**Two-arm robot floor track**

**Who and why**
- Builders of welding and handling cells need two six-axis robot arms that travel along one long workpiece.
- They want one unit from us: a floor track with two carriages, an arm on each, ready to plug in. Controllers come in separate cabinets.

**Volume and cost**
- 100 tracks a year.
- Factory cost below €70,000.

**Arms**
- Payload 20 kg each, its centre of mass up to 100 mm in front of the tool face and 100 mm off its axis.
- Reach at least 1.6 m from the first axis to the wrist centre.
- Tool face to ISO 9409-1-63-4-M6.
- A tool's hose bundle, 32 mm across, must reach it without hanging outside the wrist.

**Travel**
- 1 m/s; at least 2.8 m of working travel for either arm while the other is parked.
- Return to a taught point within 0.5 mm, track included.
- A carriage that runs on at full speed must stop without damage, at the ends or against the other.

**Room and mass**
- At most 7.6 m long and 1.4 m wide, arms not counted.
- Arm mounting face at most 400 mm above the floor, for low work.
- At most 2.5 t complete, for a 3 t shop crane.

**Site**
- Concrete floor whose height varies by up to 8 mm.
- Indoors, 5 to 40 °C, dust and oil mist.
- 400 V three-phase.
- Two shifts a day; routine care no more than monthly.

**Maker**
- A robot builder with its own foundry, moulding, printing, press, sheet-metal, machining, welding and paint shops, and regular suppliers of forgings, heat treatment and motion parts.

# The design

**What the payload does to the arm**

The payload's centre of mass can lie 224 mm from the wrist centre if that centre is 100 mm behind the tool face. That is 20 × 9.81 × 0.224 = 44 N m on the wrist. I set the links at 150 mm shoulder offset, 790 mm lower arm, 250 mm elbow offset and 835 mm forearm, which reach 150 + 790 + √(250² + 835²) = 1,812 mm. Stretched out, the payload puts 20 × 9.81 × 1.885 = 370 N m on J2. The arm's own estimated masses add about 660 N m. J2 is therefore the joint that decides the arm's weight.

**One bed instead of two tracks**

Two tracks end to end would keep the carriages apart by construction. But a carriage deck is 1.27 m long, so two tracks need 2 × (2.8 + 1.27) = 8.1 m before buffers, and 7.6 m is allowed. Both carriages therefore share one pair of rails. They can't pass, and each has its full travel only while the other stands at its end.

**Rack or screw**

A 40 mm ball screw over 4 m whirls at roughly 300 rpm, and with 40 mm lead it needs 1,500 rpm for 1 m/s. A rack has no such limit, and one rack serves both carriages. It is helical, module 2, in six lengths of 1 m. A 30-tooth pinion gives 200 mm a turn, so behind a 10:1 gearbox the motor runs at 3,000 of its 5,000 rpm.

A loaded carriage weighs about 570 kg by estimate. The rated 2,300 N accelerates it at 4 m/s². Only 112 mm lies between cross members and deck, less than the 130 mm motor, so the servo stands upright on the deck. That keeps the arm's mounting face at 336 mm. Slots and a jack screw set the mesh.

**A straight bed on a crooked floor**

The bed is a welded ladder of 120 × 120 × 6 tube, with feet at most 950 mm apart. A 4 kN block load halfway between feet bends one beam by FL³/48EI = 0.06 mm. A cast bed nearly 7 m long would need a huge pattern for 100 a year, so I weld.

Welding warps, so the frame is stress-relieved first. Then the seats for rails and rack are milled and ground, with 3 mm shoulders that align them. Our router doesn't span the bed, so the frame moves through it length by length. Each of the 18 feet has a hollow M27 levelling screw with the M12 hold-down screw inside, for 5 mm up or down. Size 45 rails carry four flanged blocks per carriage.

**The deck is the soft spot**

The deck is 25 mm plate, with its block pairs 270 mm and 850 mm either side of the arm's axis. An arm stretched along the bed loads it with about 1,150 N m. As a simple beam, leaving out its openings, it tips by M(a³ + b³)/3EIL² = 1.1 mrad, about 2 mm at the tool. The sag repeats, so it costs path accuracy more than repeatability. A 40 mm deck would cut it to a quarter but add 85 kg to each carriage. I keep 25 mm and the mass margin.

**Torque, joint by joint**

- J1 has no gravity load. Its peak 2,300 N m turns about 180 kg m² at 13 rad/s².
- J2 needs about 1,030 N m to hold the stretched arm, and is rated just that.
- J3 needs about 400 N m, and is rated just that.
- J4 and J5 need about 47 N m with the wrist's own mass, and are rated 66 and 63.
- J6 needs 20 N m, and is rated 27.

J1 to J3 use cycloidal reducers with their own main bearings, and J4 to J6 use strain wave reducers with crossed roller bearings. Track, J1 and J2 share one 2.5 kW servo type, which keeps buying simple.

With nothing to spare at J2, iron above it is out. Lower arm, elbow, forearm and wrist are A356, sand cast and heat-treated outside. Base and turret sit below J2 and are grey iron. At 200 of each casting a year, patterns pay and dies don't.

**Lines through the middle**

A harness looped outside the joints would snag on work and on the other arm. So J1 is hollow: its motor stands behind the axis and drives through spur gears, and the lines rise through a tube of 52 mm bore. J4 is hollow too. Between the two the lines stay outside: they climb the lower arm in a sleeve, partly under a guard, and bow out to give slack for J2 and J3. That stretch can still snag, so before release its bows must be traced through both joints' ranges, and the guard extended over what stands out.

For the tool's hoses the wrist must be open. The J5 and J6 motors lie in the forearm's arch, belts run in its two cheeks, and bevel gears turn J6 round a tube of 36 mm bore. The price is a tool face with a 50 mm mouth, too wide for the standard's 40 mm centring recess. So a steel ring bored to 40 mm is pressed into the mouth after the tube, and leaves the tube's 36 mm open. The 80 mm rim stands 6 mm proud.

Each carriage has an enclosed cable chain in a sheet trough behind the bed. Its ends lie up to 2.52 m apart, and the bend takes π × 0.265 = 0.83 m, so a 3.5 m chain reaches. Each carriage's lines start from a terminal box behind the trough, which has three connectors for the cabinet's cables.

**When a carriage runs on**

At 1 m/s a carriage carries 570/2 = 285 J. Two end buffers take 400 J each. Between carriages, four such buffers face 570 J, two on each deck. Facing ones give about 30 mm each, 60 mm together. A smaller buffer in the middle, only 50 mm tall, would hardly be reached, as the brackets are still 150 mm apart when the deck buffers meet, so there is none, and the brackets carry only the distance sensors. Overtravel cams trip 205 mm before the end buffers; I estimate that the brake needs 160 mm. Distance sensors trip at 400 mm between the carriages. Two that close at full speed need 320 mm to stop and have about 250 mm, so they still meet the buffers, but more slowly. J1's stop is a soft steel finger that bends in a crash and is then changed.

**Sheet, plate and small parts**

Covers, troughs and boxes are laser-cut and folded from 1.5 and 2 mm steel, which needs no tools of its own. Brackets are sawn stock and laser-cut plate. The pinion guard has an awkward stepped shape and is printed in PA12. Rails, rack, motors, reducers, belts, bevel gears and seals are bought. Large sheets have their edges brushed by hand, a labour cost I accept.

**Assembly and care**

1. Weld, relieve, machine and paint the bed, then level it.
2. Fit rails, rack, blocks and decks, then buffers, covers and troughs.
3. Add drives, pumps, brackets and chains.
4. Build each arm on the bench. The base is screwed to J1's reducer through its open underside.
5. Set the arm on two dowels, bolt it to its four risers and plug it in. On site, anchor the track and level it again.

A pump on each carriage oils the blocks and the rack. Belts lie behind screwed covers, and the gear rooms of J1 to J3 have grease nipples.

**Against the brief**

- Payload: to be tested. On estimated masses J2 and J3 hold the stretched arm right at their ratings, with nothing in hand. The masses must first be worked out from the models, and any excess needs lighter links or a larger motor and reducer.
- Reach: met, 1.81 m against 1.6 m.
- Working travel: met, 3,962 mm between buffers less 440 mm at the ends and 258 mm between carriages, so 3.26 m against 2.8 m.
- Speed: met, 1 m/s at 3,000 of the motor's 5,000 rpm.
- Return within 0.5 mm: to be tested. J1's gear teeth are not ground; 0.3 mm of play there is 0.3/90/36.75 = 0.09 mrad, or 0.16 mm at full reach.
- Running on: with the drives cut the buffers take the energy, 285 J against 800 J at the ends and 570 J against 4 × 400 = 1,600 J between the carriages; braking distance and both crashes are to be tested. Freedom from damage isn't shown. A stop in 30 mm averages 1²/0.06 = 17 m/s², or 1,150 × 17/9.81 = 1,990 N m on J1 with the arm stretched across the bed, against a peak of 2,300, so the buffers' peak force must be worked out. And the deck buffers meet with the arms' axes 2,010 mm apart, while each arm reaches 1,812 mm, so the controllers must hold the arms clear of each other.
- Length and width: met, 6,852 mm and 1,270 mm over lugs and plugs, against 7,600 and 1,400.
- Mounting face: met, 336 mm against 400.
- Mass: 2,020 kg budgeted. A sum by pieces gives about 2,245 kg, still inside 2.5 t. To be weighed.
- Floor: met, 10 mm of adjustment for 8.
- Tool face: met, with the bolt pattern, the 80 mm rim and, in the pressed-in ring, the 40 mm centring recess.
- Hose bundle: it fits the 36 mm bore, which it enters from under the forearm. Its bending behind the wrist is to be tested.
- Supply: met, 400 V motors.
- Dust, oil mist, temperature and monthly care: to be tested.
- Two shifts a day: not shown; the lives of reducers, rails, belts and moving lines have to be calculated.
- Cost: not costed; a sum against €70,000 is due before release. The welded bed, sand castings, folded sheet and shared servo serve it.

design.py (build123d, millimetres) builds the pieces and their assembly, and ends with product, the parts list, where each made piece names the folder of its shop programs. Part 1 of 5:

FILE: design.py
"""Robot floor track: a welded bed, two rack-driven carriages and two six-axis hollow-wrist arms."""
import functools
import math
from collections import defaultdict, namedtuple

from build123d import *


UP, DOWN, RIGHT, LEFT, BACK, FRONT = (Vector(v) for v in ((0, 0, 1), (0, 0, -1), (1, 0, 0), (-1, 0, 0), (0, 1, 0), (0, -1, 0)))
ON = (Align.CENTER, Align.CENTER, Align.MIN)
BOTH = (-1, 1)

# ISO metric screws: pitch, clearance hole, socket head, key, counterbore
Metric = namedtuple("Metric", "pitch clear head key sink")
M = {3: Metric(0.5, 3.4, 5.5, 2.5, 6), 4: Metric(0.7, 4.5, 7, 3, 8), 5: Metric(0.8, 5.5, 8.5, 4, 9.5), 6: Metric(1, 6.6, 10, 5, 11), 8: Metric(1.25, 9, 13, 6, 15),
     10: Metric(1.5, 11, 16, 8, 18), 12: Metric(1.75, 13.5, 18, 10, 20), 16: Metric(2, 17.5, 24, 14, 26), 18: Metric(1, 19, 0, 0, 0), 27: Metric(2, 30, 0, 0, 0)}  # fine: sensor barrels, levelling screws
BUTTON = {4: (7.6, 2.2, 2.5), 5: (9.5, 2.75, 3), 6: (10.5, 3.3, 4)}  # ISO 7380: head, height, key
NUTS, WASHERS = {5: (8, 4.7), 10: (16, 8.4), 18: (24, 4)}, {4: (4.3, 9, 0.8), 5: (5.3, 10, 1), 6: (6.4, 12, 1.6), 10: (10.5, 20, 2), 12: (13, 24, 2.5)}  # ISO 4032, ISO 7089
TIGHT, HUB_PLAY, PILOT_PLAY = 0.03, 0.02, 0.12  # of a bearing in its seat, of a keyed hub on its shaft, and of a bought unit's pilot
KEYS = {14: (5, 2), 22: (6, 2.5), 32: (10, 3)}  # DIN 6885 keys by shaft: width, height above the shaft
# Every screw is set with threadlocker; the flanges of motors and reducers, and screws that reach a grease room, get liquid gasket

# ---------------------------------------------------------------- bed
FOOT_PITCH, END_FOOT_X = 950, 3311
FOOT_L, FOOT_W, FOOT_T, FOOT_Y, FOOT_Z, PAD_T = 180, 200, 25, 275, 35, 20
ANCHOR_PITCH, JACK_Y, ANCHOR_WAY = 100, -72, 28  # along the foot's outer edge: a levelling screw between two holes through which the floor anchors are set
LEVEL_SCREW, CLAMP_WASHER = (27, 35, 17), (13, 35, 5)  # thread, length and hexagon of the hollow screw, in which the hold-down screw has 2.5 of float; DIN 6340
BEAM, BEAM_WALL, BEAM_R, BEAM_Y = 120, 6, 12, 258  # square tube
SCREW_PITCH, SCREWS_A_HALF, COVER_SCREW_Z = 211, 16, 150
HALF_BED = SCREW_PITCH * SCREWS_A_HALF  # the saw takes 6 m, so each beam is two halves, butt-welded
BEAM_Z = FOOT_Z + FOOT_T + BEAM / 2
BEAM_TOP, BEAM_IN, BEAM_OUT = BEAM_Z + BEAM / 2, BEAM_Y - BEAM / 2, BEAM_Y + BEAM / 2
CROSS, CROSS_WALL, CROSS_R, CROSS_TOP = 80, 5, 8, 150  # cross members
FLANGE_W, FLANGE_H, FLANGE_T, FLANGE_Y = 180, 128, 25, 285
END_W, END_H, END_T, END_Y, END_Z, END_CLIP = 220, 285, 25, 265, 45, 42
END_BOLTS, END_BOLT_Z = (130, 58), 126
END_X = HALF_BED + FLANGE_T
MARK_Y, MARK_Z, MARK_SCREWS, MARK_T, MARK_L, MARK_H, MARK_W = 170, 262, 25, 6, 110, 58, 22  # zero marks on the near end plates
LUG_X, LUG_T, LUG_R, LUG_EYE, LUG_OUT, LUG_Z, LUG_FOOT = 2332, 20, 44, 32, 42, 140, 72
SHEET, SHEET_R = 2, 3
EDGE_BREAK = 0.3  # on cut edges: small pieces are tumbled, plates get a chamfer pass, and covers, trays and boxes are brushed
COVER_LOW, COVER_TOP, COVER_IN, PANEL, PANEL_GAP = 140, 324, 228, 5 * SCREW_PITCH, 2
OVAL, OVAL_X, OVAL_Z, LUG_NOTCH = (105, 52), (2722, 3150), 245, (44, 197)
TRAY_L, TRAY_COUNT, TRAY_W, TRAY_Y, TRAY_Z, TRAY_H = 1370, 5, 270, 575, 138, 122
TRAY_ARM, TRAY_ARM_WALL, TRAY_ARM_L, TRAY_ARM_PITCH, TRAY_SCREWS = 40, 5, 392, 500, 240  # the arms leave the feet free, and the screws lie beside the chain
JOINER, JOINER_SCREWS, JOINER_Z = (80, 25, 5), 50, 245  # strap across two trays
PLUG_WAY, PLUG_SCREWS, PLUG_FLANGE, PLUG_HOOD, PLUG_INSERT = (82, 35), (103, 32), (113, 43, 4), (93, 42, 56), 6  # modular connectors of size 16 B
# A terminal box for each carriage behind the tray, measured from its cable port
TERMINAL_X, TERMINAL_BOX, TERMINAL_WALL, TERMINAL_MID, TERMINAL_SCREWS, TERMINAL_STRIP, PLUG_PITCH = 130, (400, 110, 100), 6, 120, (376, 76), (50, 45, 60), 120
TRAY_EARTH, EARTH_WAY = 100, (44, 18)  # the tray's earth screw, and the hole for its wire in the port
DECK_EARTH, TAG, TAG_T, LOCK_WASHER = (270, 150), (18.4, 5.6), 1, (6.4, 11, 0.7)  # earth screw; a ring terminal's reach, barrel and thickness
CAM, CAM_PLACES = (250, 30, 45), ((END_FOOT_X, 110), (3 * FOOT_PITCH, 60))  # overtravel and home cams; the first trips 205 before the buffers, and the brake needs 160
# Profile rail and flanged block of size 45 (ISO 12090)
RAIL_Y, RAIL_W, RAIL_H, RAIL_WAIST, RAIL_PITCH, RAIL_HOLES, RAIL_SINK = 245, 45, 38, 33, 105, 64, 17
BLOCK_H, BLOCK_GAP, BLOCK_W, BLOCK_BODY, BLOCK_FLANGE, BLOCK_L, BLOCK_STEEL, BLOCK_HOLES = 60, 9.5, 120, 86, 22, 139, 97, (80, 100)
# The frame is stress-relieved after welding. Then the seats of rails and rack are milled into their bars and ground in one set-up, and each keeps a shoulder
SEAT_BAR, SEAT_Y, SEAT_COUNT, RACK_BAR, RACK_SEAT_COUNT, SHOULDER = (60, 25), 246, 4, (65, 20), 3, 3
SEAT_L, RELIEF = RAIL_PITCH * RAIL_HOLES / SEAT_COUNT, (3.4, 0.5)  # the groove at the shoulder clears the wheel's corner
SEAT_T, RACK_BAR_Y = SEAT_BAR[1] - SHOULDER, (SEAT_BAR[0] + RACK_BAR[0]) / 2 - SEAT_Y
RAIL_Z = BEAM_TOP + SEAT_T
# Helical rack and pinion, module 2, 200 mm a turn
MODULE, HELIX, PINION_TEETH, FELT_TEETH, RACK_PITCH, PINION_W = 2, 19.528, 30, 20, 200 / 30, 26
RACK, RACK_L, RACK_COUNT, RACK_SCREW_PITCH, RACK_SCREW_IN = 24, 1000, 6, 125, 9
RACK_DOWELS, RACK_SEAT_L, PINION_Y = 750, RACK_COUNT * RACK_L // RACK_SEAT_COUNT, -115  # each length of rack has two dowels
PINION_R, FELT_R = (teeth * RACK_PITCH / (2 * math.pi) for teeth in (PINION_TEETH, FELT_TEETH))
RACK_Y, RACK_Z = PINION_Y - PINION_R, BEAM_TOP + RACK_BAR[1] - SHOULDER  # pitch line and underside
RACK_BACK, PINION_Z = RACK_Y + MODULE - RACK, RACK_Z + 1

# ---------------------------------------------------------------- carriages: x from the arm's axis, toward the other carriage
ARM_X, INWARD = (-1150, 1118), (1, -1)
DECK_OUT, DECK_IN, DECK_W, DECK_T, DECK_WINDOW = -340, 930, 624, 25, 260
DECK_Z = RAIL_Z + BLOCK_H
DECK_TOP = DECK_Z + DECK_T
BLOCK_X, BLOCK_PINS, SWITCH_X, SWITCH_Z = (-270, 850), 60, -320, CROSS_TOP + CAM[2] + 3  # each near block lies against two pins
RISER, RISER_H, RISER_SCREW, BASE_BOLTS = 90, 49, 28, 340
ARM_Z = DECK_TOP + RISER_H
DRIVE_X, FELT_X, DRIVE_PLATE, DRIVE_PLATE_Y, DRIVE_SCREWS, DRIVE_WINDOW = 670, 570, (250, 256, 25), 28, (190, 140), 124
DRIVE_Z, DRIVE_TOOLING = DECK_TOP + DRIVE_PLATE[2], (40, 216)  # holes by which the plate is held on the mill
JACK_BLOCK, JACK_BLOCK_Y, JACK_BLOCK_SCREWS = (80, 25, 30), 62, 52
GEARBOX, GEARBOX_H, GEARBOX_PILOT, GEARBOX_CIRCLE, GEARBOX_SHAFT, GEARBOX_RATIO = 120, 130, 110, 140, 32, 10
END_DISC, PINION_SHOULDER = (38, 12), 40  # the pinion is clamped between them
SHIELD, SHIELD_X, SHIELD_WALL, SHIELD_EAR, SHIELD_SCREWS, SHIELD_GAP = (198, 134, 96), 639, 3, (28, 6), 90, 3  # the pinions' guard
BOX_Y, BOX_T, BOX_R, BOX_FOOT, BOX_SCREWS, BOX_PORT, GLAND_Z = -210, 1.5, 2, 30, 150, (70, 80), 42
MOTOR_BOX, PUMP_BOX, PUMP_X = (240, 220, 417), (200, 288, 380), 430
BOX_WINDOW, BOX_NOTCH = (-30, 235, 106, 145), (68, 50, 34, 36)  # x, z, width, height
PANE_LAP, PANE_T, BOX_VENT = 12, 3, (60, 6)
PUMP_Y, PUMP, PUMP_SCREWS, RESERVOIR, LUG = -130, (110, 100, 150), 130, (120, 175), 6
JUNCTION_Y, JUNCTION, JUNCTION_SCREWS, MANIFOLD = 0, (130, 70, 110), 150, (46, 18, 20)
SWITCH_L, SENSOR_L, SENSOR_OUT, FELT_AXLE, JACK_SCREW = 100, 60, 8, (17, 12, 20), 45
MANIFOLD_Y, MANIFOLD_SCREWS, DECK_PORTS, DECK_PORT_D = -55, 60, 150, 24
CLIP_T, CLIP_Z, CLIP_SCREW, CLIP_W = 1.2, 3.2, 10, 10  # P-clips for lines of 4: band, height of the line, reach of the screw, width
# The clips that each line passes: x, y and the side on which the screw lies
SWITCH_CLIPS, SENSOR_CLIPS = [[(x, y, side) for x in (250, -232)] for y, side in ((110, 1), (98, -1))], [(x, 110, 1) for x in (580, 760)]
OIL_CLIPS = {(s, t): [(x, t * 205, t) for x in along] for s, along in zip(BOTH, ((280, -60), (600,))) for t in BOTH}
LEG_X, LEG_Y, POST_X, POST_Y, POST, POST_WALL, POST_R = 400, 165, 350, 410, 80, 4, 8
BRACKET_FOOT, BRACKET_SCREWS, SHELF_T = (170, 100, 12), (130, 60), 10
LOW_SHELF, LOW_SHELF_Y, LOW_SHELF_Z, DRIVER_D = (400, 340), 285, 455, 18
SHELF, SHELF_X, SHELF_Y, SHELF_TOP, SHELF_PORT, POST_CAP = (500, 340), (260, 350), 540, 670, (60, 110), (260, 100, 10)
# Enclosed cable chain
CHAIN_W, CHAIN_H, CHAIN_WALL, CHAIN_R, BEND_LINKS, TOP_LINKS, LOW_LINKS, CHAIN_END = 220, 105, 10, (SHELF_TOP - TRAY_Z - SHEET) / 2, 7, 1, 7, 140
CHAIN_PITCH = 2 * CHAIN_R * math.sin(math.pi / (2 * BEND_LINKS))
CHAIN_BACK, CHAIN_SCREWS, CHAIN_Z = 70, 160, SHELF_TOP + CHAIN_H / 2 - CHAIN_R  # its end stands CHAIN_BACK short of the shelf's middle
CHAIN_LINES = ((20, 39), (16, 16), (8, 0), (13, -14), (8, -30), (5, -44))  # each line's diameter and lane
# P-clips under the low shelf hold the three lines that cross the standing cover: x, the line's diameter, band, reach of the screw, width, thread
Clip = namedtuple("Clip", "x line band reach wide screw")
SHELF_CLIPS = {"Motor line clip": Clip(520, CHAIN_LINES[3][0], 1.4, 14.5, 12, 5), "Supply line clip": Clip(480, CHAIN_LINES[4][0], CLIP_T, 12, CLIP_W, 4),
               "Earth line clip": Clip(DECK_EARTH[0], CHAIN_LINES[5][0], CLIP_T, 10.5, CLIP_W, 4)}
CHAIN_GROOVE, CHAIN_LOW_Z = (24, 3), CHAIN_Z - CHAIN_R
ANCHOR, ANCHOR_PLAY, ANCHOR_SCREWS = (116, 18, 100), 0.5, 80  # the two cheeks of the chain's fixed end, screwed to the tray
ANCHOR_X = [x + hand * (shelf - CHAIN_BACK - CHAIN_END + (LOW_LINKS - TOP_LINKS - 0.5) * CHAIN_PITCH) for x, hand, shelf in zip(ARM_X, INWARD, SHELF_X)]
ANCHOR_Y = (CHAIN_W + ANCHOR[1]) / 2 + ANCHOR_PLAY
STOP_ANGLE, STOP_WALL, STOP_W, SENSOR_AT = (100, 150), 12, 120, (-30, 70)  # each bracket holds a distance sensor, and is what the other carriage's looks at
STOP_SCREWS, STOP_SCREWS_IN, GUSSET_T, GUSSET_PITCH = 60, 30, 10, 100
# The buffers lie under the covers, two at each end of the bed and two on each deck, and take 400 J each
BUMPER, BUMPER_Z, STRIKE, STRIKE_SCREWS = (70, 63, 12, 11), RAIL_Z + RAIL_H + 39, (80, 70, 12), 44  # diameter, length, thread and stud; the plates on the deck's edges
OUTWARD = [END_X - BUMPER[1] - STRIKE[2] - abs(x) + DECK_OUT for x in ARM_X]  # travel to the end buffers
BETWEEN = ARM_X[1] - ARM_X[0] - 2 * (DECK_IN + STRIKE[2] + BUMPER[1])  # travel until the deck buffers meet

# ---------------------------------------------------------------- arm: z from the base's underside, forward is -y
SHOULDER_OUT, SHOULDER_Z, LOWER_ARM, ELBOW_UP, FOREARM, FLANGE_OUT = 150, 525, 790, 250, 835, 100
J2 = Vector(0, -SHOULDER_OUT, SHOULDER_Z)
J3 = J2 + UP * LOWER_ARM
J5 = J3 + UP * ELBOW_UP + FRONT * FOREARM
STOCK = 3  # on the machined faces of castings
# The controller narrows J2 and J3 where the arm would meet itself or the bed
RANGES = {"J1": (-170, 170), "J2": (-100, 160), "J3": (-85, 173), "J4": (-200, 200), "J5": (-190, 190), "J6": (-450, 450)}
OVERRUN, ARM_BUFFER, ARM_BUFFER_R, LUG_W, LUG_FACE = 4, (28, 24, 16, 24), {"J2": 152, "J3": 112}, 44, -110  # lugs on the lower arm meet buffers just beyond the ranges
BUFFER_BOSS = (36, 40)  # diameter and length of the cast boss that takes each buffer's stud
NIPPLE, GREASE_PLUG = (8, 5.5, 9, 10), 8  # DIN 71412: thread, its length, hexagon, height; each gear room has an inlet and an outlet
# Rated and peak force (N) or torque (N m) that the motor gives and its gearing bears, and speed (mm or degrees a second)
RATINGS = {"track": (2300, 6000, 1000), "J1": (770, 2300, 195), "J2": (1030, 2690, 175), "J3": (400, 1020, 180), "J4": (66, 200, 360), "J5": (63, 137, 360), "J6": (27, 50, 550)}

Servo = namedtuple("Servo", "square length cap cap_l pilot circle bolt flange shaft shaft_l plug")
LARGE = Servo(130, 153, 84, 52, 110, 145, 8, 14, 22, 42, 22)
MEDIUM = Servo(90, 142, 76, 52, 80, 100, 6, 10, 14, 30, 26)
SMALL = Servo(60, 112, 54, 28, 50, 70, 5, 8, 14, 30, 5)
SHORT = SMALL._replace(shaft_l=20)
SPIGOT, PLUG_BACK, GAP = 3, 20, 0.45  # a servo's pilot and the place of its plug; the gap between the parts of a bought unit
# Reducers seat on z = 0 with the output facing up; hub is the hollow input's end: diameter, circle, screws, size, z
Reducer = namedtuple("Reducer", "flange thick circle bolt sink body front back pilot out out_circle out_bolt shaft bore hub ratio dowel", defaults=(None,))
RV1 = Reducer(250, 22, 233, 8, 0, 199, 56, 17, 4, 160, 132, 12, 84, 71, (110, 92, 8, 6, -31), 36.75)
RV2 = Reducer(244, 20, 220, 10, 11, 182, 30, 37, 8, 150, 110, 12, 34, 22, None, 161, (10, 30))
RV3 = Reducer(159, 18, 142, 6, 7, 118, 26, 36, 6, 104, 76, 10, 24, 14, None, 126, (10, 30))
SW4 = Reducer(147, 11, 132, 5, 0, 115, 25, 32.5, 2, 97, 72, 5, 44, 36, (54, 45, 6, 4, -39.5), 50, (6, 16))
SW5 = Reducer(115, 9, 102, 4, 0, 90, 21, 11, 2, 76, 48, 4, 35, 29, (42, 35.5, 6, 3, -16), 80)
SW6 = Reducer(115, 7, 102, 4, 0, 90, 15, 26, 2, 76, 62, 4, 47, 41, (58, 50, 6, 3, -35), 30)
CASE_SCREWS, OUTPUT_SCREWS = 12, 8

# Base
BASE_R, BASE_WALL, BASE_H, BASE_PLATE, BASE_PLATE_T, BASE_FLOOR, DRAFT = 217, 11, 164, 400, 30, 94, 1.2
TAIL_W, TAIL_Y, TAIL_H, TAIL_WINDOW, TAIL_Z = 300, 315, 142, (236, 64), 66
PANEL_PLATE, PANEL_SCREWS, PANEL_PLUG_X = (280, 104, 4), (256, 84), 62  # connector plate
BASE_RIB, BASE_RING, RIB_Z = 14, (88, 102), (56, 24)  # under the floor: ribs, the ring that they meet, and their low edge at ring and wall
STOP_R, STOP_PIN = 237, (20, 45)
FINGER, FINGER_BAR, FINGER_Y, FINGER_Z, FINGER_SCREWS, FINGER_PAD = (22, 76, 20), (140, 32), 294, 145, 100, 24  # J1's stop, which bends and takes 800 J
DRIVER_HOLE = (18, 20)  # diameter and angle; J1 is turned to bring it over each of the base's bolts
TOOLING_CIRCLE = (330, 478)  # holes by which base and turret are screwed down on the mill, and which drain them
# Turret
SKIRT_R, SKIRT_Z, SKIRT_T, DRUM_R, ROOF_Z, TURRET_WALL = 255, 168, 18, 190, 296, 10
GEAR_ROOF, GROOVE = 221, (132, 178)
GREASE_Z, GREASE_BOSS, GREASE_WAY, J2_GREASE, J3_GREASE, INPUT_ROOM = (214, 205), (198, 264), (20, 125), 160, 106, 3  # J1's inlet and outlet, their bosses and cast ways; the others' distances
DUCT_THREAD, UPRIGHT_THREADS = (-255.5, 85, 270), ((-34, 402), (5, 392))  # for a dress pack
DUCT = ((-120, -95), (-250, -95), (-256, 112), (-172, 216), (-60, 272), (100, 250), (135, 110))
DUCT_Z, HOSE_AT, HOSE_D, HOSE_HOLE = 212, (-213, -56), 44, 52
HOSE = (((*HOSE_AT, ROOF_Z - TURRET_WALL), (*HOSE_AT, ROOF_Z + 20)),  # the harness sleeve's way on the turret and on the lower arm; its two bows are the slack for J2 and J3
        ((-258, -186, 520), (-274, -186, 680), (-270, -150, 790), (-270, -150, 950), (-270, -150, 1110), (-298, -208, 1225), (-292, -262, 1352)))
NOSE, NOSE_WINDOW, NOSE_Z = (140, 204), (68, 40), 262
UPRIGHT_R, UPRIGHT_FOOT, UPRIGHT_WALL, UPRIGHT_X = 136, (-200, 40), 14, -100
SHROUD = ((-40, 665), (104, 325))  # x and z of the slanted edge round the J2 motor
WAIST = ((200, 290), (345, 500))  # radius and z of the cone that rounds the upright's foot
J2_SEAT, J2_MOTOR_X, J1_MOTOR_Z = -90, -38, 236
J1_MODULE, J1_TEETH, J1_FACE, WHEEL_PILOT, BACKLASH = 2.5, (72, 22), 20, 3, 0.15
J1_MOTOR_Y, J1_GEAR_Z, J1_OUT_Z = J1_MODULE * sum(J1_TEETH) / 2, SKIRT_Z - RV1.hub[4] - WHEEL_PILOT, SKIRT_Z - RV1.front
TUBE_D, TUBE_BORE, TUBE_SEAT, TUBE_COLLAR = 60, 52, 62, (70, 4)
# The lines of the six motors, then the tool's signals and its air: diameter, angle in the J1 tube, place in the sleeve and in J4
Lead = namedtuple("Lead", "d angle sleeve conduit", defaults=(None, None))
LINES = (Lead(13, 30), Lead(13, -25), Lead(11, -78, (0, -12)), Lead(9, -122, (-11, -5)), Lead(9, -162, (11, -5), (6, -3)), Lead(9, 158, (0, 12), (-6, -3)),
         Lead(6, 122, (10, 7), (4, 7)), Lead(6, 88, (-10, 7), (-4, 7)))
LINES_R, CLAMP_L, TUBE_BUSH, CONDUIT_BUSH = 16, 16, 46, 26  # the lines lie loose in these bushes, and twist over 750 at J1 and 650 at J4
TUBE_SEAL, WRIST_SEAL, FLANGE_SEAL, PINION_SEAL, V_RING = (60, 80, 8), (40, 55, 8), (80, 100, 7), (12, 24, 7), (6.5, 8)  # DIN 3760, and height and fitted width of the V-rings, type VL
# The aluminium castings go out for heat treatment to T6 before they are machined, as no furnace here does it
# Lower arm, from J2: outer face, inner face and half depth at eleven even stations
LOWER_ROWS = ((-184, -122, 126), (-211, -124, 117), (-234, -146, 101), (-258, -180, 84), (-272, -193, 73), (-274, -198, 68),
              (-274, -199, 67), (-268, -198, 70), (-241, -187, 76), (-207, -147, 83), (-166, -121, 85))
LOWER_EDGE, LOWER_WEB, LOWER_FLANK = 12, 12, 17
HUB2_R, HUB2_X, HUB2_DISH, HUB2_WEB = 134, (-187, -112), 104, -145
HUB3_R, HUB3_X, HUB3_WEB = 92, (-169, -113), -139
HUB3_CORES, HUB3_CORED = ((0, 46), (116, 158)), (42, 24)  # pockets in its inner face
HOSE_TIES = (36, 170)  # holes for cable ties behind the guard, by which the arm is also screwed down on the mill
CHANNEL_DEEP, CHANNEL_X, CHANNEL_WALL, CORE_HOLE = 18, -243, 10, (26, 450)  # the channel's floor closes the arm to a box, which ends solid under the upper hub; a hole for its core
RECESS, RECESS_AT, RECESS_TURN, RECESS_Y = (70, 14), (-196, 705), 66, -74
GUARD_W, GUARD_Z, GUARD_X, GUARD_LEG, GUARD_SCREWS, GUARD_BOSS_X = 112, (265, 587), -301, 25, (78, 230), -269
# Elbow, from J3
NECK_X, NECK_WALL, BAY_R = (-100, 35), 9, 73
NECK = ((-56, -73), (-266, 88), (-288, 200), (-205, 200), (-205, 158), (24, 89))
J3_SEAT, J3_MOTOR_X, J4_SEAT, BARREL_R, BARREL_Y, HOUSING_Y, HOUSING_RIM = -93, -44, -290, 88, -305, -195, 12
STEPS, STEP_R = ((-150, 60, -278), (-192, 41, -255)), 24  # the gear housing's two steps: outer x, top above J4, front y
HOUSING_LOW, ELBOW_COVER_T, ELBOW_WEB, CONDUIT = -BARREL_R, 40, 12, (34, 2, 155)
EYE_X, EYE_T, EYE_AT, EYE_R, EYE_SCREWS = -172, 20, (-112, 140), 36, (184, 200)
ELBOW_BOSSES = (((-208, 62), 27, 44), ((-112, -22), 15, 36))  # for a dress pack: place, radius, length
BELT_WINDOW, BELT_WINDOW_AT, BELT_LID, BELT_LID_SCREWS = (50, 70), (-66, -6), (74, 94, 3), (62, 82)  # through it the J4 belt is led on and its tension felt
# Forearm and wrist, from the wrist centre
CHEEK_R, CHEEK_RIM, CROWN = 68, 10, 6
ARCH = ((0, 0, CHEEK_R), (330, -86, -100), (446, 3, 25), (472, 12, 20), (472, 66, 20), (363, 13, 120))  # y, z and radius of the outline's arcs
NEAR, FAR = (-108, -81, -73), (96, 80, 73)  # each cheek's outer face, pocket floor and inner face
COVER_T, COVER_END, COVER_SCREWS = 3, 410, 11
SLOT_Y, BRIDGE_Z, FOREARM_WALL, TUNNEL_R = 135, 22, 7, 44
ROOT_Y, ROOT_T = FOREARM + J4_SEAT - SW4.front, 12
ROOT_BORE, ROOT_RECESS = 54, 6  # the seat of the root screws is back-faced through this bore
ROOT_ROWS = ((525, 84, -84, 84), (487, 87, -87, 92), (449, 82, -80, 108), (411, 72, -58, 116), (373, 62, -34, 112), (335, 54, 6, 104))  # y, half width, low, high
ROOT_BELLY = (13, 8, 4)  # the core's floor over the second to fourth of these, for an even wall
J5_SEAT, J5_BOSS_X, FAR_BOSS_X, J5_MOTOR_X, J6_MOTOR_X = -68, -60, 66, -77, 73
MOTOR_PLATE, MOTOR_PLATE_SCREWS, MOTOR_WINDOW, MOTOR_PAD = (106, 62, 6), 86, (70, 62), 18
STUD_HOLES = ((160, 42), (160, 74), (390, 108))  # y and z; by studs through both cheeks the forearm is held down on the mill
SERVICE_X, SERVICE_Y, TOOL_SOCKET, AIR_COUPLING = 40, 168, (16, 14, 12, 9), (14, 22, 10, 9)  # under the arch, behind the hollow wrist: diameter, length, thread, stud
WRIST, WRIST_CORNER, WRIST_R, WRIST_X, WRIST_FACE, WRIST_NECK, WRIST_ROOM = 140, 52, 56, (-58, 63), -85, -67, (48, 47)
WRIST_BACK, WRIST_FRONT, J6_SEAT, WRIST_PLUG_Y = 50, -55, -70, -20  # the rear seal's boss, the gear room's front, the reducer's seat and the grease plugs
WRIST_SCREW_SEAT = 59  # the seat of J5's output screws, back-faced on a cast pad through the trunnion's bore
CAP_T, CAP_CIRCLE, CAP_EDGE = 9, 138, 3
RING_BEARING, PINION_BEARING = (60, 78, 10), (12, 28, 8)  # the pinion's are sealed and greased for life (2RS), as the outer one lies beyond the grease room
TOOL_D, TOOL_BORE, TOOL_CIRCLE, TOOL_RECESS = 80, 50, 63, 40  # ISO 9409-1-63-4-M6: the rim is 80 h8 and 6 proud; the hollow wrist's bore is wider than the recess, 40 H7, which a pressed-in ring gives
LINER, LINER_HEAD = (40, 36), (3, 7)  # the tube in that bore, and where its head lies in the flange
TRUNNION_X, TRUNNION_D, TRUNNION_CIRCLE, END_CAP = (46, 77, 80), (38, 66), 49, 7
BEVEL_MODULE, BEVEL_TEETH, BEVEL_FACE, BEVEL_WEB, BEVEL_HUB = 2, (40, 16), 11, 15, 66
# HTD 5M belts: teeth of the driven pulley, of the motor's and of the belt; direction to the motor
Belt = namedtuple("Belt", "driven motor teeth angle")
BELT4, BELT5, BELT6 = Belt(48, 32, 100, 184), Belt(32, 32, 167, 12), Belt(24, 36, 130, 14.3)
BELT_PITCH, BELT_W, BELT_BACK, BELT_LAND, PULLEY_W, PULLEY_GROOVE = 5, 9, 1.17, 0.57, 12.5, (3.25, 2.16)
BELT_TOOTH = ((0.58, 1.94), (1.07, 1.6), (1.44, 0.97), (1.6, 0))
J4_HUB, MOTOR_HUB, J6_HUB, SHAFT_FLAT, BELT_TAKE_UP, PULLEY_RIM = 34, 8, 1, 5, 4, 3


# ---------------------------------------------------------------- patterns and machined features
def facing(way, at=(0, 0, 0), turn=0):
    """The plane at a point whose normal is way, turned about it."""
    across = (BACK if way.X else RIGHT).rotate(Axis((0, 0, 0), way), turn)
    return Plane(Vector(at), x_dir=across, z_dir=way)


def ring(way, centre, circle, count, start=0):
    return [facing(way, centre, start + 360 * k / count).from_local_coords((circle / 2, 0, 0)) for k in range(count)]


def grid(way, centre, along, across, columns=2, rows=2, turn=0):
    plane = facing(way, centre, turn)
    return [plane.from_local_coords(((i - (columns - 1) / 2) * along, (j - (rows - 1) / 2) * across, 0)) for i in range(columns) for j in range(rows)]


def row(way, centre, pitch, count=2, turn=0):
    return grid(way, centre, pitch, 0, count, 1, turn)


# way points out of the metal; over is what is cleared above the face
Holes = namedtuple("Holes", "way spots d depth kind blind sink over", defaults=("drill", False, None, 0))
Seat = namedtuple("Seat", "way at d depth cored over fit", defaults=(0, 0, False))
Flat = namedtuple("Flat", "way at size over corner turn depth", defaults=(STOCK, 0, 0, 0))


def tapped(way, spots, size, depth, blind=False):
    return Holes(way, [Vector(p) for p in spots], size, depth, "tap", blind)


def cleared(way, spots, size, depth, sink=0, over=0):
    return Holes(way, [Vector(p) for p in spots], M[size].clear, depth, sink=(M[size].sink, sink) if sink or over else None, over=over)


def countersunk(way, spots, size, depth):
    return Holes(way, [Vector(p) for p in spots], M[size].clear, depth, "countersink", sink=(2.24 * size, 0))


def reamed(way, spots, d, depth):
    return Holes(way, [Vector(p) for p in spots], d, depth, "ream", True)


def dowelled(way, spots, d, depth):
    """Reamed right through."""
    return Holes(way, [Vector(p) for p in spots], d, depth, "ream")


def pilot_hole(holes):
    """Diameter and full depth of the drill that comes first."""
    if holes.kind == "tap":
        pitch = M[holes.d].pitch
        return round(holes.d - pitch + 0.001, 1), holes.depth + 2.5 * pitch * holes.blind
    if holes.kind == "ream":
        return holes.d - 0.2, holes.depth + 1
    return holes.d, holes.depth


def hole_shape(holes):
    drill, deep = pilot_hole(holes)
    r, top = holes.d / 2, holes.over + 0.01
    side = [(r, top)] if not holes.sink else [(holes.sink[0] / 2, top), (holes.sink[0] / 2, -holes.sink[1]), (r, -holes.sink[1])]
    if holes.kind == "countersink":
        side = [(holes.sink[0] / 2 + top, top), (r, r - holes.sink[0] / 2)]
    end = [(drill / 2, -holes.depth), (drill / 2, -deep), (0, -deep - drill / 2 / math.tan(math.radians(70)))] if holes.blind else [(0, -holes.depth - 0.01)]
    with BuildPart(mode=Mode.PRIVATE) as hole:
        with BuildSketch(Plane.XZ):
            Polygon(*[(0, top), *side, (r, -holes.depth - 0.01 * (not holes.blind)), *end][::-1], align=None)
        revolve(axis=Axis.Z)
    return hole.part


def machine(features):
    """Cuts flats, seats and holes into the part that is being built."""
    for f in features:
        if isinstance(f, Holes):
            shape = hole_shape(f)
            with Locations(*[facing(f.way, spot).location for spot in f.spots]):
                add(shape, mode=Mode.SUBTRACT)
        elif isinstance(f, Seat):
            with Locations(facing(f.way, Vector(f.at) - f.way * f.depth).location):
                Cylinder(f.d / 2, f.depth + f.over + 0.5, align=ON, mode=Mode.SUBTRACT)
        else:
            outline = flat_outline(f)
            extrude(facing(f.way, Vector(f.at) - f.way * f.depth, f.turn) * outline, f.depth + f.over + 0.5, dir=f.way, mode=Mode.SUBTRACT)


def flat_outline(flat):
    with BuildSketch(mode=Mode.PRIVATE) as outline:
        RectangleRounded(*flat.size, flat.corner) if flat.corner else Rectangle(*flat.size)
    return outline.sketch


def edges_of(points, half):
    """Both edges of a band that follows the points, with mitred corners."""
    line = [Vector(p) for p in points]
    ways = [(b - a).normalized() for a, b in zip(line, line[1:])]
    mitres = [UP.cross(a + b) / (1 + a.dot(b)) for a, b in zip(ways[:1] + ways, ways + ways[-1:])]
    return [p + m * half for p, m in zip(line, mitres)], [p - m * half for p, m in zip(line, mitres)]


def band(points, width):
    left, right = edges_of(points, width / 2)
    with BuildSketch(mode=Mode.PRIVATE) as strip:
        Polygon(*right, *left[::-1], align=None)
    return strip.sketch


def folded(points, thickness, radius):
    """The section of a sheet whose middle follows the points."""
    left, right = edges_of(points, thickness / 2)
    with BuildSketch(mode=Mode.PRIVATE) as section:
        add(band(points, thickness))
        for k in range(1, len(points) - 1):
            to_left = (left[k] - left[k - 1]).cross(left[k + 1] - left[k]).Z > 0
            for corner, inside in ((left[k], to_left), (right[k], not to_left)):
                fillet(section.vertices().sort_by_distance(corner)[0], radius if inside else radius + thickness)
    return section.sketch


def break_edges(sheet, thickness, size):
    """Chamfers the cut edges on both sides of the sheet piece that is being built, but for those of screw holes."""
    sides = sheet.faces().filter_by(lambda face: 2 * face.area > thickness * sum(e.length for e in face.edges()))
    rims = [e for face in sides for wire in face.wires() if wire.length > 50 for e in wire.edges()]
    if size:
        chamfer([e for e in rims if rims.count(e) == 1], size)


def tube_section(side, wall, radius):
    with BuildSketch(mode=Mode.PRIVATE) as section:
        RectangleRounded(side, side, radius)
        RectangleRounded(side - 2 * wall, side - 2 * wall, radius - wall, mode=Mode.SUBTRACT)
    return section.sketch


def keyed(d, play=0, tight=0):
    """A shaft's section with its key toward +x; with play, the keyway in its hub."""
    width, high = KEYS[d]
    with BuildSketch(mode=Mode.PRIVATE) as section:
        Circle((d - tight) / 2)
        Rectangle(d / 2 + high + play, width + play / 10, align=(Align.MIN, Align.CENTER))
    return section.sketch


def polar(r, angle):
    return r * math.cos(math.radians(angle)), r * math.sin(math.radians(angle))


def wrapped(circles):
    """What a taut band encloses that runs anticlockwise round (x, y, radius) circles; one with a negative radius lies outside it."""
    runs = []
    for (xa, ya, ra), (xb, yb, rb) in zip(circles, [*circles[1:], circles[0]]):
        out = Vector(polar(1, math.degrees(math.atan2(yb - ya, xb - xa) - math.acos((ra - rb) / math.hypot(xb - xa, yb - ya)))))
        runs.append((Vector(xa, ya) + out * ra, Vector(xb, yb) + out * rb))
    with BuildSketch(mode=Mode.PRIVATE) as outline:
        with BuildLine():
            for (start, end), (then, _) in zip(runs, runs[1:] + runs[:1]):
                Line(start, end)
                TangentArc(end, then, tangent=end - start)
        make_face()
    return outline.sketch


def flank(pitch_r, teeth, module, pressure, r):
    """Half the angle that an involute tooth takes at radius r."""
    base = pitch_r * math.cos(math.radians(pressure))
    involute = lambda radius: math.tan(a := math.acos(min(base / radius, 1))) - a
    return math.degrees(math.pi / (2 * teeth) - BACKLASH / (2 * pitch_r) + involute(pitch_r) - involute(r))


def gear_outline(pitch_r, teeth, module, pressure=20):
    """Involute teeth, the first toward +x."""
    root, tip, step = pitch_r - 1.25 * module, pitch_r + module, 360 / teeth
    radii = (pitch_r - 1.02 * module, pitch_r, tip)
    half = [flank(pitch_r, teeth, module, pressure, r) for r in radii]
    with BuildSketch(mode=Mode.PRIVATE) as outline:
        with BuildLine():
            for k in range(teeth):
                rise, fall = ([polar(r, k * step + way * h) for r, h in zip(radii, half)] for way in BOTH)
                ThreePointArc(*rise)
                Line(rise[-1], fall[-1])
                ThreePointArc(*fall[::-1])
                ThreePointArc(fall[0], polar(root, (k + 0.5) * step), polar(radii[0], (k + 1) * step - half[0]))
        make_face()
    return outline.sketch


def turned(points):
    """A solid of revolution about z through (radius, z) points."""
    with BuildPart(mode=Mode.PRIVATE) as part:
        with BuildSketch(Plane.XZ):
            with BuildLine():
                Polyline(*points, close=True)
            make_face()
        revolve(axis=Axis.Z)
    return part.part


# ---------------------------------------------------------------- bed pieces
FEET_X = [-END_FOOT_X, *(k * FOOT_PITCH for k in range(-3, 4)), END_FOOT_X]
BEAM_HOLES = [tapped(FRONT, row(FRONT, (0, -BEAM / 2, COVER_SCREW_Z - BEAM_Z), SCREW_PITCH, SCREWS_A_HALF), 5, BEAM_WALL)]
SEAT_HOLES = [tapped(UP, row(UP, (0, SEAT_Y - RAIL_Y, SEAT_T), RAIL_PITCH, RAIL_HOLES // SEAT_COUNT), 12, SEAT_T)]
RAIL_SHOULDER, RACK_SHOULDER = SEAT_Y - RAIL_Y - RAIL_W / 2, RACK_BACK - RACK_BAR_Y
RACK_HOLE_Y = RACK_BACK + RACK_SCREW_IN
RACK_PINS = [spot.X + s * RACK_DOWELS / 2 for spot in row(UP, (0, 0), RACK_L, RACK_COUNT) for s in BOTH]
RACK_SEAT_T = RACK_Z - BEAM_TOP
RACK_SEAT_HOLES = [tapped(UP, row(UP, (0, RACK_HOLE_Y - RACK_BAR_Y, RACK_SEAT_T), RACK_SCREW_PITCH, RACK_SEAT_L // RACK_SCREW_PITCH), 6, RACK_SEAT_T),
                   dowelled(UP, [(x, RACK_HOLE_Y - RACK_BAR_Y, RACK_SEAT_T) for x in RACK_PINS if abs(x) < RACK_SEAT_L / 2], 6, RACK_SEAT_T)]
FOOT_HOLES = [tapped(UP, [(0, JACK_Y, FOOT_T)], LEVEL_SCREW[0], FOOT_T)]
PAD_HOLES = [tapped(UP, [(0, JACK_Y, PAD_T)], 12, PAD_T), cleared(UP, row(UP, (0, JACK_Y, PAD_T), ANCHOR_PITCH), 12, PAD_T)]
END_FLANGE_HOLES = [tapped(UP, grid(UP, (0, END_BOLT_Z - BEAM_TOP + BEAM, FLANGE_T), *END_BOLTS), 12, FLANGE_T)]
TRAY_ARM_HOLES = [tapped(UP, row(UP, (0, TRAY_Y - BEAM_OUT, TRAY_ARM / 2), TRAY_SCREWS, turn=90), 5, TRAY_ARM_WALL)]
TRAY_HOLES = cleared(UP, grid(UP, (0, 0, SHEET), TRAY_ARM_PITCH, TRAY_SCREWS), 5, SHEET)
JOINER_HOLES = cleared(FRONT, row(FRONT, (0, TRAY_W / 2 - SHEET, JOINER_Z - TRAY_Z), TRAY_L - JOINER_SCREWS), 5, SHEET)
JOINER_THREADS = tapped(DOWN, row(DOWN, (0, 0, 0), JOINER_SCREWS), 5, JOINER[2])
TERMINAL_THREADS = [tapped(DOWN, grid(DOWN, (TERMINAL_MID, 0, 0), *TERMINAL_SCREWS), 6, TERMINAL_WALL), tapped(DOWN, [(TRAY_EARTH, 0, 0)], 6, TERMINAL_WALL)]
TERMINAL_PLACES = [Plane((-hand * TERMINAL_X, TRAY_Y + TRAY_W / 2, CHAIN_LOW_Z), LEFT * hand, BACK).location for hand in INWARD]
MARK_HOLES = cleared(UP, row(UP, (0, 0, MARK_T), MARK_SCREWS, turn=90), 6, MARK_T)
COVER_FOLD = [(-BEAM_OUT - SHEET / 2, COVER_LOW), (-BEAM_OUT - SHEET / 2, COVER_TOP - SHEET / 2), (-COVER_IN, COVER_TOP - SHEET / 2)]
TRAY_FOLD = [(s * (TRAY_W - SHEET) / 2, z) for s, z in ((-1, TRAY_H), (-1, SHEET / 2), (1, SHEET / 2), (1, TRAY_H))]


def make_beam():
    with BuildPart() as beam:
        extrude(Plane.YZ * tube_section(BEAM, BEAM_WALL, BEAM_R), HALF_BED / 2, both=True)
        machine(BEAM_HOLES)
    return beam.part


def make_cross_member():
    with BuildPart() as tube:
        extrude(Plane.XZ * tube_section(CROSS, CROSS_WALL, CROSS_R), BEAM_IN, both=True)
    return tube.part


def seat_bar(length, bar, shoulder, holes):
    # no mill here spans the bed, so the bars come in lengths, and the frame is moved through the router length by length
    with BuildPart(mode=Mode.PRIVATE) as seat:
        Box(length, *bar, align=ON)
        with Locations((0, shoulder, bar[1])):
            for wide, deep in ((bar[0], SHOULDER), (RELIEF[0], SHOULDER + RELIEF[1])):
                Box(length, wide, deep, align=(Align.CENTER, Align.MIN, Align.MAX), mode=Mode.SUBTRACT)
        machine(holes)
    return seat.part


def make_rail_seat():
    return seat_bar(SEAT_L, SEAT_BAR, RAIL_SHOULDER, SEAT_HOLES)


def make_rack_seat():
    return seat_bar(RACK_SEAT_L, RACK_BAR, RACK_SHOULDER, RACK_SEAT_HOLES)


def make_foot():
    with BuildPart() as foot:
        with BuildSketch():
            RectangleRounded(FOOT_L, FOOT_W, 3)
            with Locations(*row(UP, (0, JACK_Y), ANCHOR_PITCH)):
                Circle(ANCHOR_WAY / 2, mode=Mode.SUBTRACT)
        extrude(amount=FOOT_T)
        machine(FOOT_HOLES)
    return foot.part


def make_floor_pad():
    with BuildPart() as pad:
        with BuildSketch():
            RectangleRounded(FOOT_L, FOOT_W, 3)
        extrude(amount=PAD_T)
        machine(PAD_HOLES)
    return pad.part


def make_end_flange():
    with BuildPart() as flange:
        Box(FLANGE_W, FLANGE_H, FLANGE_T, align=(Align.CENTER, Align.MIN, Align.MIN))
        machine(END_FLANGE_HOLES)
    return flange.part


def end_plate_holes(hand):
    bolts = grid(UP, (hand * (FLANGE_Y - END_Y), END_BOLT_Z - END_Z, END_T), *END_BOLTS)
    mark = row(UP, (hand * (MARK_Y - END_Y), MARK_Z - END_Z, END_T), MARK_SCREWS, turn=90)
    return [countersunk(UP, bolts, 12, END_T), tapped(UP, [(0, BUMPER_Z - END_Z, END_T)], BUMPER[2], END_T), tapped(UP, mark, 6, END_T)]


def make_end_plate(hand=1):
    with BuildPart() as plate:
        with BuildSketch() as outline:
            Rectangle(END_W, END_H, align=(Align.CENTER, Align.MIN))
            chamfer(outline.vertices().group_by(Axis.Y)[-1], END_CLIP)
        extrude(amount=END_T)
        machine(end_plate_holes(hand))
    return plate.part


def make_zero_mark():
    """A finger from which the carriage's place is gauged when its encoder is set."""
    with BuildPart() as mark:
        with BuildSketch():
            add(band([(0, -MARK_SCREWS), (0, MARK_W), (MARK_L - MARK_W / 2, MARK_W), (MARK_L - MARK_W / 2, MARK_H)], MARK_W))
        extrude(amount=MARK_T, dir=UP)
        machine([MARK_HOLES])
    return mark.part


def make_lifting_lug():
    with BuildPart() as lug:
        with BuildSketch():
            with BuildLine():
                low = Vector(LUG_OUT, 0) + Vector(polar(LUG_R, -55))
                Polyline((LUG_OUT, LUG_R), (0, LUG_R), (0, -LUG_FOOT), (22, -LUG_FOOT), low)
                ThreePointArc(low, (LUG_OUT + LUG_R, 0), (LUG_OUT, LUG_R))
            make_face()
            with Locations((LUG_OUT, 0)):
                Circle(LUG_EYE / 2, mode=Mode.SUBTRACT)
        extrude(amount=LUG_T)
    return lug.part


def make_cam():
    with BuildPart() as cam:
        Box(*CAM, align=ON)
    return cam.part


def make_tray_arm():
    with BuildPart() as arm:
        extrude(Plane.XZ * tube_section(TRAY_ARM, TRAY_ARM_WALL, 2 * TRAY_ARM_WALL), TRAY_ARM_L, dir=BACK)
        chamfer(arm.faces().sort_by(Axis.Y)[-1].edges(), EDGE_BREAK)  # the free end is deburred at the saw
        machine(TRAY_ARM_HOLES)
    return arm.part


def cover(length, screws):
    """A near-side panel from x = 0 on."""
    with BuildPart(mode=Mode.PRIVATE) as panel:
        extrude(Plane.YZ.offset(PANEL_GAP / 2) * folded(COVER_FOLD, SHEET, SHEET_R), length - PANEL_GAP, dir=RIGHT)
        machine([cleared(FRONT, row(FRONT, (screws * SCREW_PITCH / 2, -BEAM_OUT - SHEET, COVER_SCREW_Z), SCREW_PITCH, screws), 5, SHEET)])
    return panel.part


def make_cover(edge=EDGE_BREAK):
    with BuildPart() as panel:
        add(cover(PANEL, 5))
        break_edges(panel, SHEET, edge)
    return panel.part


def make_end_cover(hand=1, edge=EDGE_BREAK):
    start = 2 * PANEL
    with BuildPart() as panel:
        add(cover(END_X - start, SCREWS_A_HALF - 10))
        with BuildSketch(Plane.XZ.offset(BEAM_OUT)):
            with Locations(*[(x - start, OVAL_Z) for x in OVAL_X]):  # reach the blocks' oil ports
                SlotOverall(*OVAL)
            with Locations((LUG_X - start, COVER_LOW), (END_X - start - 5, COVER_LOW)):  # clear the lug and the end flange
                RectangleRounded(LUG_NOTCH[0], 2 * (LUG_NOTCH[1] - COVER_LOW), 8)
        extrude(amount=SHEET, mode=Mode.SUBTRACT)
        break_edges(panel, SHEET, edge)
        if hand < 0:
            mirror(about=Plane.YZ, mode=Mode.REPLACE)
    return panel.part


def make_tray(edge=EDGE_BREAK):
    with BuildPart() as tray:
        extrude(Plane.YZ * folded(TRAY_FOLD, SHEET, SHEET_R), (TRAY_L - PANEL_GAP) / 2, both=True)
        machine([TRAY_HOLES, JOINER_HOLES])
        break_edges(tray, SHEET, edge)
    return tray.part


def make_middle_tray(edge=EDGE_BREAK):
    on_tray = Pos(0, -TRAY_Y, -TRAY_Z)
    with BuildPart() as tray:
        add(make_tray(0))
        for box, x in zip(TERMINAL_PLACES, ANCHOR_X):
            machine([Flat(BACK, (on_tray * box).position, SHELF_PORT[::-1], 0, 15, depth=SHEET + 0.5),
                     cleared(BACK, [(on_tray * box * Pos(spot)).position for holes in TERMINAL_THREADS for spot in holes.spots], 6, SHEET),
                     cleared(UP, grid(UP, (x, 0, SHEET), ANCHOR_SCREWS, 2 * ANCHOR_Y), 8, SHEET)])
        break_edges(tray, SHEET, edge)
    return tray.part


def make_tray_joiner():
    with BuildPart() as strap:
        Box(*JOINER, align=ON)
        machine([JOINER_THREADS])
    return strap.part


def plug_cutout(way, at, thickness):
    return [Flat(way, at, PLUG_WAY, 0, 4, depth=thickness + 0.5), tapped(way, grid(way, at, *PLUG_SCREWS), 4, thickness)]

# ---------------------------------------------------------------- carriage pieces
RISER_PLACES = [Rot(0, 0, 90 * k) * Pos(BASE_BOLTS / 2, BASE_BOLTS / 2) for k in range(4)]
RISER_SCREWS = [(s * RISER_SCREW, s * RISER_SCREW, RISER_H) for s in BOTH]
RISER_HOLES = [tapped(UP, [(0, 0, RISER_H)], 16, RISER_H), cleared(UP, RISER_SCREWS, 10, RISER_H, 21), dowelled(UP, [(0, -RISER_SCREW, RISER_H)], 10, RISER_H)]
DOWELS = [(place * Pos(0, -RISER_SCREW)).position for place in RISER_PLACES[::2]]
DRIVE_PLATE_HOLES = [tapped(UP, row(UP, (0, BOX_Y + MOTOR_BOX[1] + 0.6 * BOX_FOOT - PINION_Y, DRIVE_PLATE[2]), BOX_SCREWS), 6, DRIVE_PLATE[2]),
                     cleared(UP, grid(UP, (0, DRIVE_PLATE_Y, DRIVE_PLATE[2]), *DRIVE_TOOLING), 6, DRIVE_PLATE[2])]
DRIVE_PLATE_CUTS = [Seat(DOWN, (0, 0, 0), GEARBOX_PILOT, DRIVE_PLATE[2] + 0.5, GEARBOX_PILOT - 4, fit=True),
                    *[Flat(DOWN, spot, (20, 13.5), 0, 6.7, 90, DRIVE_PLATE[2] + 0.5) for spot in grid(DOWN, (0, 0, 0), *DRIVE_SCREWS)],  # slots set the mesh
                    cleared(DOWN, ring(DOWN, (0, 0, 0), GEARBOX_CIRCLE, 4, 45), 8, DRIVE_PLATE[2], 9)]
JACK_BLOCK_HOLES = [cleared(UP, row(UP, (0, 0, JACK_BLOCK[2]), JACK_BLOCK_SCREWS), 10, JACK_BLOCK[2]), tapped(BACK, [(0, JACK_BLOCK[1] / 2, JACK_BLOCK[2] / 2)], 10, JACK_BLOCK[1])]
BRACKET_FOOT_HOLES = [cleared(UP, grid(UP, (0, 0, BRACKET_FOOT[2]), *BRACKET_SCREWS), 10, BRACKET_FOOT[2])]
LOW_SHELF_HOLES = [tapped(UP, [(clip.x + clip.reach - LEG_X, 0, SHELF_T)], clip.screw, SHELF_T) for clip in SHELF_CLIPS.values()]
CHAIN_FIX = CHAIN_BACK + CHAIN_END / 2  # from the shelf's middle to the chain's screws
SHELF_HOLES = [cleared(UP, row(UP, (-CHAIN_FIX, TRAY_Y - SHELF_Y, SHELF_T), CHAIN_SCREWS, turn=90), 8, SHELF_T)]
STOP_HOLES = [cleared(UP, row(UP, (-STOP_SCREWS_IN, 0, STOP_WALL), STOP_SCREWS, turn=90), 12, STOP_WALL),
              tapped(RIGHT, [(0, *SENSOR_AT)], 18, STOP_WALL)]
SHIELD_SCREW_Y = (SHIELD[1] + SHIELD_EAR[0]) / 2
STRIKE_HOLES = [countersunk(UP, row(UP, (0, DECK_Z + DECK_T / 2 - BUMPER_Z, STRIKE[2]), STRIKE_SCREWS), 8, STRIKE[2]), tapped(UP, [(0, 0, STRIKE[2])], BUMPER[2], STRIKE[2])]
SHIELD_HOLES = cleared(DOWN, row(DOWN, (0, SHIELD_SCREW_Y, -SHIELD_EAR[1]), SHIELD_SCREWS), 6, SHIELD_EAR[1])
CLIPS = {"over": (UP, DECK_T, sum(SWITCH_CLIPS, SENSOR_CLIPS)), "under": (DOWN, 0, sum(OIL_CLIPS.values(), []))}
LEG_L = LOW_SHELF_Z - DECK_TOP - BRACKET_FOOT[2]
POST_L = SHELF_TOP - LOW_SHELF_Z - 2 * SHELF_T - POST_CAP[2]


def deck_holes(hand):
    """The deck's holes by what they hold."""
    at = lambda x, y: (hand * x, y, DECK_T)
    return {"block": cleared(UP, [p for x in BLOCK_X for s in BOTH for p in grid(UP, at(x, s * RAIL_Y), *BLOCK_HOLES)], 12, DECK_T),
            "riser": tapped(UP, [(place * Pos(x, y, DECK_T)).position for place in RISER_PLACES for x, y, _ in RISER_SCREWS], 10, DECK_T),
            "arm dowels": dowelled(UP, [spot + UP * DECK_T for spot in DOWELS], 10, DECK_T),
            "block pins": dowelled(UP, [p for x in BLOCK_X for p in row(UP, at(x, BLOCK_W / 2 + 5 - RAIL_Y), BLOCK_PINS)], 10, DECK_T),
            **{name: tapped(RIGHT * hand * s, [(hand * x, t * END_Y + u * STRIKE_SCREWS / 2, DECK_T / 2) for t in BOTH for u in BOTH], 8, 16, True)
               for name, s, x in (("outer edge", -1, DECK_OUT), ("inner edge", 1, DECK_IN))},
            "drive": tapped(UP, grid(UP, at(DRIVE_X, PINION_Y), *DRIVE_SCREWS), 12, DECK_T),
            "jack": tapped(UP, row(UP, at(DRIVE_X, JACK_BLOCK_Y), JACK_BLOCK_SCREWS), 10, DECK_T),
            "felt": tapped(UP, [at(FELT_X, RACK_Y + FELT_R)], 10, DECK_T),
            "pump": tapped(UP, row(UP, at(PUMP_X, PUMP_Y), PUMP_SCREWS), 6, DECK_T),
            "junction": tapped(UP, row(UP, at(PUMP_X, JUNCTION_Y), JUNCTION_SCREWS), 6, DECK_T),
            "manifold": tapped(UP, row(UP, at(PUMP_X, MANIFOLD_Y), MANIFOLD_SCREWS), 6, DECK_T),
            "oil lines": Holes(UP, row(UP, at(PUMP_X, MANIFOLD_Y), DECK_PORTS), DECK_PORT_D, DECK_T),
            "box": tapped(UP, row(UP, at(PUMP_X, BOX_Y + PUMP_BOX[1] + 0.6 * BOX_FOOT), BOX_SCREWS), 6, DECK_T),
            "bracket": tapped(UP, grid(UP, at(LEG_X, LEG_Y), *BRACKET_SCREWS), 10, DECK_T),
            "stop": tapped(UP, row(UP, at(DECK_IN - STOP_SCREWS_IN, 0), STOP_SCREWS, turn=90), 12, DECK_T),
            "switch": tapped(UP, [at(SWITCH_X, y) for _, y in CAM_PLACES], 18, DECK_T),
            "earth": tapped(UP, [at(*DECK_EARTH)], 6, DECK_T),
            "guard": tapped(DOWN, row(DOWN, (hand * SHIELD_X, PINION_Y + SHIELD_SCREW_Y, 0), SHIELD_SCREWS), 6, 12, True),
            **{f"clips {name}": tapped(way, [(hand * x, y + side * CLIP_SCREW, z) for x, y, side in clips], 4, 10, True) for name, (way, z, clips) in CLIPS.items()}}


def make_deck(hand=1):
    with BuildPart() as deck:
        with BuildSketch():
            with Locations((hand * (DECK_IN + DECK_OUT) / 2, 0)):
                RectangleRounded(DECK_IN - DECK_OUT, DECK_W, 6)
            Circle(DECK_WINDOW / 2, mode=Mode.SUBTRACT)
            with Locations((hand * DRIVE_X, PINION_Y)):
                Circle(DRIVE_WINDOW / 2, mode=Mode.SUBTRACT)
        extrude(amount=DECK_T)
        machine(deck_holes(hand).values())
    return deck.part


def make_strike_plate():
    with BuildPart() as plate:
        with BuildSketch():
            RectangleRounded(*STRIKE[:2], 4)
        extrude(amount=STRIKE[2])
        machine(STRIKE_HOLES)
    return plate.part


def make_riser():
    with BuildPart() as riser:
        Box(RISER, RISER, RISER_H, align=ON)
        machine(RISER_HOLES)
    return riser.part


def make_drive_plate():
    with BuildPart() as plate:
        with Locations((0, DRIVE_PLATE_Y)):
            Box(*DRIVE_PLATE, align=ON)
        machine(DRIVE_PLATE_CUTS + DRIVE_PLATE_HOLES)
    return plate.part


def make_jack_block():
    with BuildPart() as block:
        Box(*JACK_BLOCK, align=ON)
        machine(JACK_BLOCK_HOLES)
    return block.part


END_DISC_PROFILE = [(M[12].clear / 2, 0), (END_DISC[0] / 2, 0), (END_DISC[0] / 2, END_DISC[1] - 1), (END_DISC[0] / 2 - 1, END_DISC[1]), (M[12].clear / 2, END_DISC[1])]


def make_end_disc():
    with BuildPart() as disc:
        add(turned(END_DISC_PROFILE))
    return disc.part


def make_pinion_guard():
    """Hangs under the deck, round the pinion and the felt pinion, with a step through which the rack runs."""
    wide, deep, high = SHIELD
    step_y, step_z = RACK_Y + MODULE + SHIELD_GAP - PINION_Y, RACK_Z + RACK + SHIELD_GAP - DECK_Z
    with BuildPart() as guard:
        for wall, mode in ((0, Mode.ADD), (SHIELD_WALL, Mode.SUBTRACT)):
            with BuildPart(mode=mode):
                with BuildSketch():
                    RectangleRounded(wide - 2 * wall, deep - 2 * wall, 8 - wall)
                extrude(amount=wall - high)
                with Locations((0, step_y + wall, step_z + wall)):
                    Box(wide, deep, high, align=(Align.CENTER, Align.MAX, Align.MAX), mode=Mode.SUBTRACT)
        with Locations((0, step_y, RACK_Z - 2 - DECK_Z)):  # lets the teeth through
            Box(wide - 2 * SHIELD_WALL, 26, RACK + 10, align=ON, mode=Mode.SUBTRACT)
        with BuildSketch():
            with Locations((0, deep / 2 - SHIELD_WALL)):
                RectangleRounded(SHIELD_SCREWS + SHIELD_EAR[0], SHIELD_EAR[0] + SHIELD_WALL, 2, align=(Align.CENTER, Align.MIN))
        extrude(amount=-SHIELD_EAR[1])
        machine([SHIELD_HOLES, Holes(RIGHT, [Vector(wide / 2, RACK_Y + FELT_R + 6 - PINION_Y, -20)], 10, wide)])  # the oil line comes from either side
    return guard.part


def wall_fold(box):
    half = (box[0] - BOX_T) / 2
    return [(-half, box[1]), (-half, BOX_T / 2), (box[0] / 2, BOX_T / 2)]


def lid_fold(box):
    _, deep, high = box
    return [(0, high - BOX_T / 2), (deep + BOX_T / 2, high - BOX_T / 2), (deep + BOX_T / 2, BOX_T / 2), (deep + BOX_FOOT, BOX_T / 2)]


def box_wall(box, edge, windows=()):
    with BuildPart(mode=Mode.PRIVATE) as wall:
        extrude(folded(wall_fold(box), BOX_T, BOX_R), box[2] - BOX_T, dir=UP)
        machine([Flat(FRONT, (x, 0, z), (wide, high), 0, 4, depth=2 * BOX_T) for x, z, wide, high in windows])
        machine([Holes(LEFT, [Vector(-box[0] / 2, box[1] - 12, 12)], 4, BOX_T)])  # hangs it in the powder booth
        with Locations((0, box[1], box[2] - BOX_T)):  # clears the lid's bend
            Box(2 * box[0], 2 * BOX_R, 2 * BOX_R, rotation=(45, 0, 0), mode=Mode.SUBTRACT)
        break_edges(wall, BOX_T, edge)
    return wall.part


def make_box_side(box, edge=EDGE_BREAK):
    # a U this deep would hit the brake's ram, so one side is welded in
    with BuildPart() as side:
        with BuildSketch() as outline:
            Rectangle(box[1] - BOX_T, box[2] - BOX_T, align=Align.MIN)
            chamfer(outline.vertices().sort_by_distance(box[1:])[0], BOX_R)
        extrude(amount=BOX_T)
        break_edges(side, BOX_T, edge)
    return side.part


def lid_holes(box):
    return cleared(UP, row(UP, (0, box[1] + 0.6 * BOX_FOOT, BOX_T), BOX_SCREWS), 6, BOX_T)


def box_lid(box, edge):
    with BuildPart(mode=Mode.PRIVATE) as lid:
        extrude(Plane.YZ * folded(lid_fold(box), BOX_T, BOX_R), box[0] / 2, both=True)
        port = Flat(BACK, (0, box[1] + BOX_FOOT, 0), (BOX_PORT[0], 2 * BOX_PORT[1]), 0, 12, depth=BOX_FOOT + BOX_T)  # open below, so the box lifts off its cables
        machine([port, lid_holes(box)])
        with BuildSketch(facing(BACK, (0, box[1], box[2] - 90))):  # vents
            with GridLocations(BOX_VENT[0] + 12, 3 * BOX_VENT[1], 2, 5):
                SlotOverall(*BOX_VENT)
        extrude(amount=2 * BOX_T, both=True, mode=Mode.SUBTRACT)
        break_edges(lid, BOX_T, edge)
    return lid.part


def make_motor_box(edge=EDGE_BREAK):
    return box_wall(MOTOR_BOX, edge)


def make_motor_box_lid(edge=EDGE_BREAK):
    return box_lid(MOTOR_BOX, edge)


def make_pump_box(edge=EDGE_BREAK):
    return box_wall(PUMP_BOX, edge, [(-BOX_NOTCH[0], *BOX_NOTCH[1:])])


def make_window_box(edge=EDGE_BREAK):
    return box_wall(PUMP_BOX, edge, [BOX_NOTCH, BOX_WINDOW])


def make_pane():
    with BuildPart() as pane:
        with BuildSketch():
            RectangleRounded(BOX_WINDOW[2] + 2 * PANE_LAP, BOX_WINDOW[3] + 2 * PANE_LAP, 4)
        extrude(amount=PANE_T)
    return pane.part


def make_pump_box_lid(edge=EDGE_BREAK):
    return box_lid(PUMP_BOX, edge)
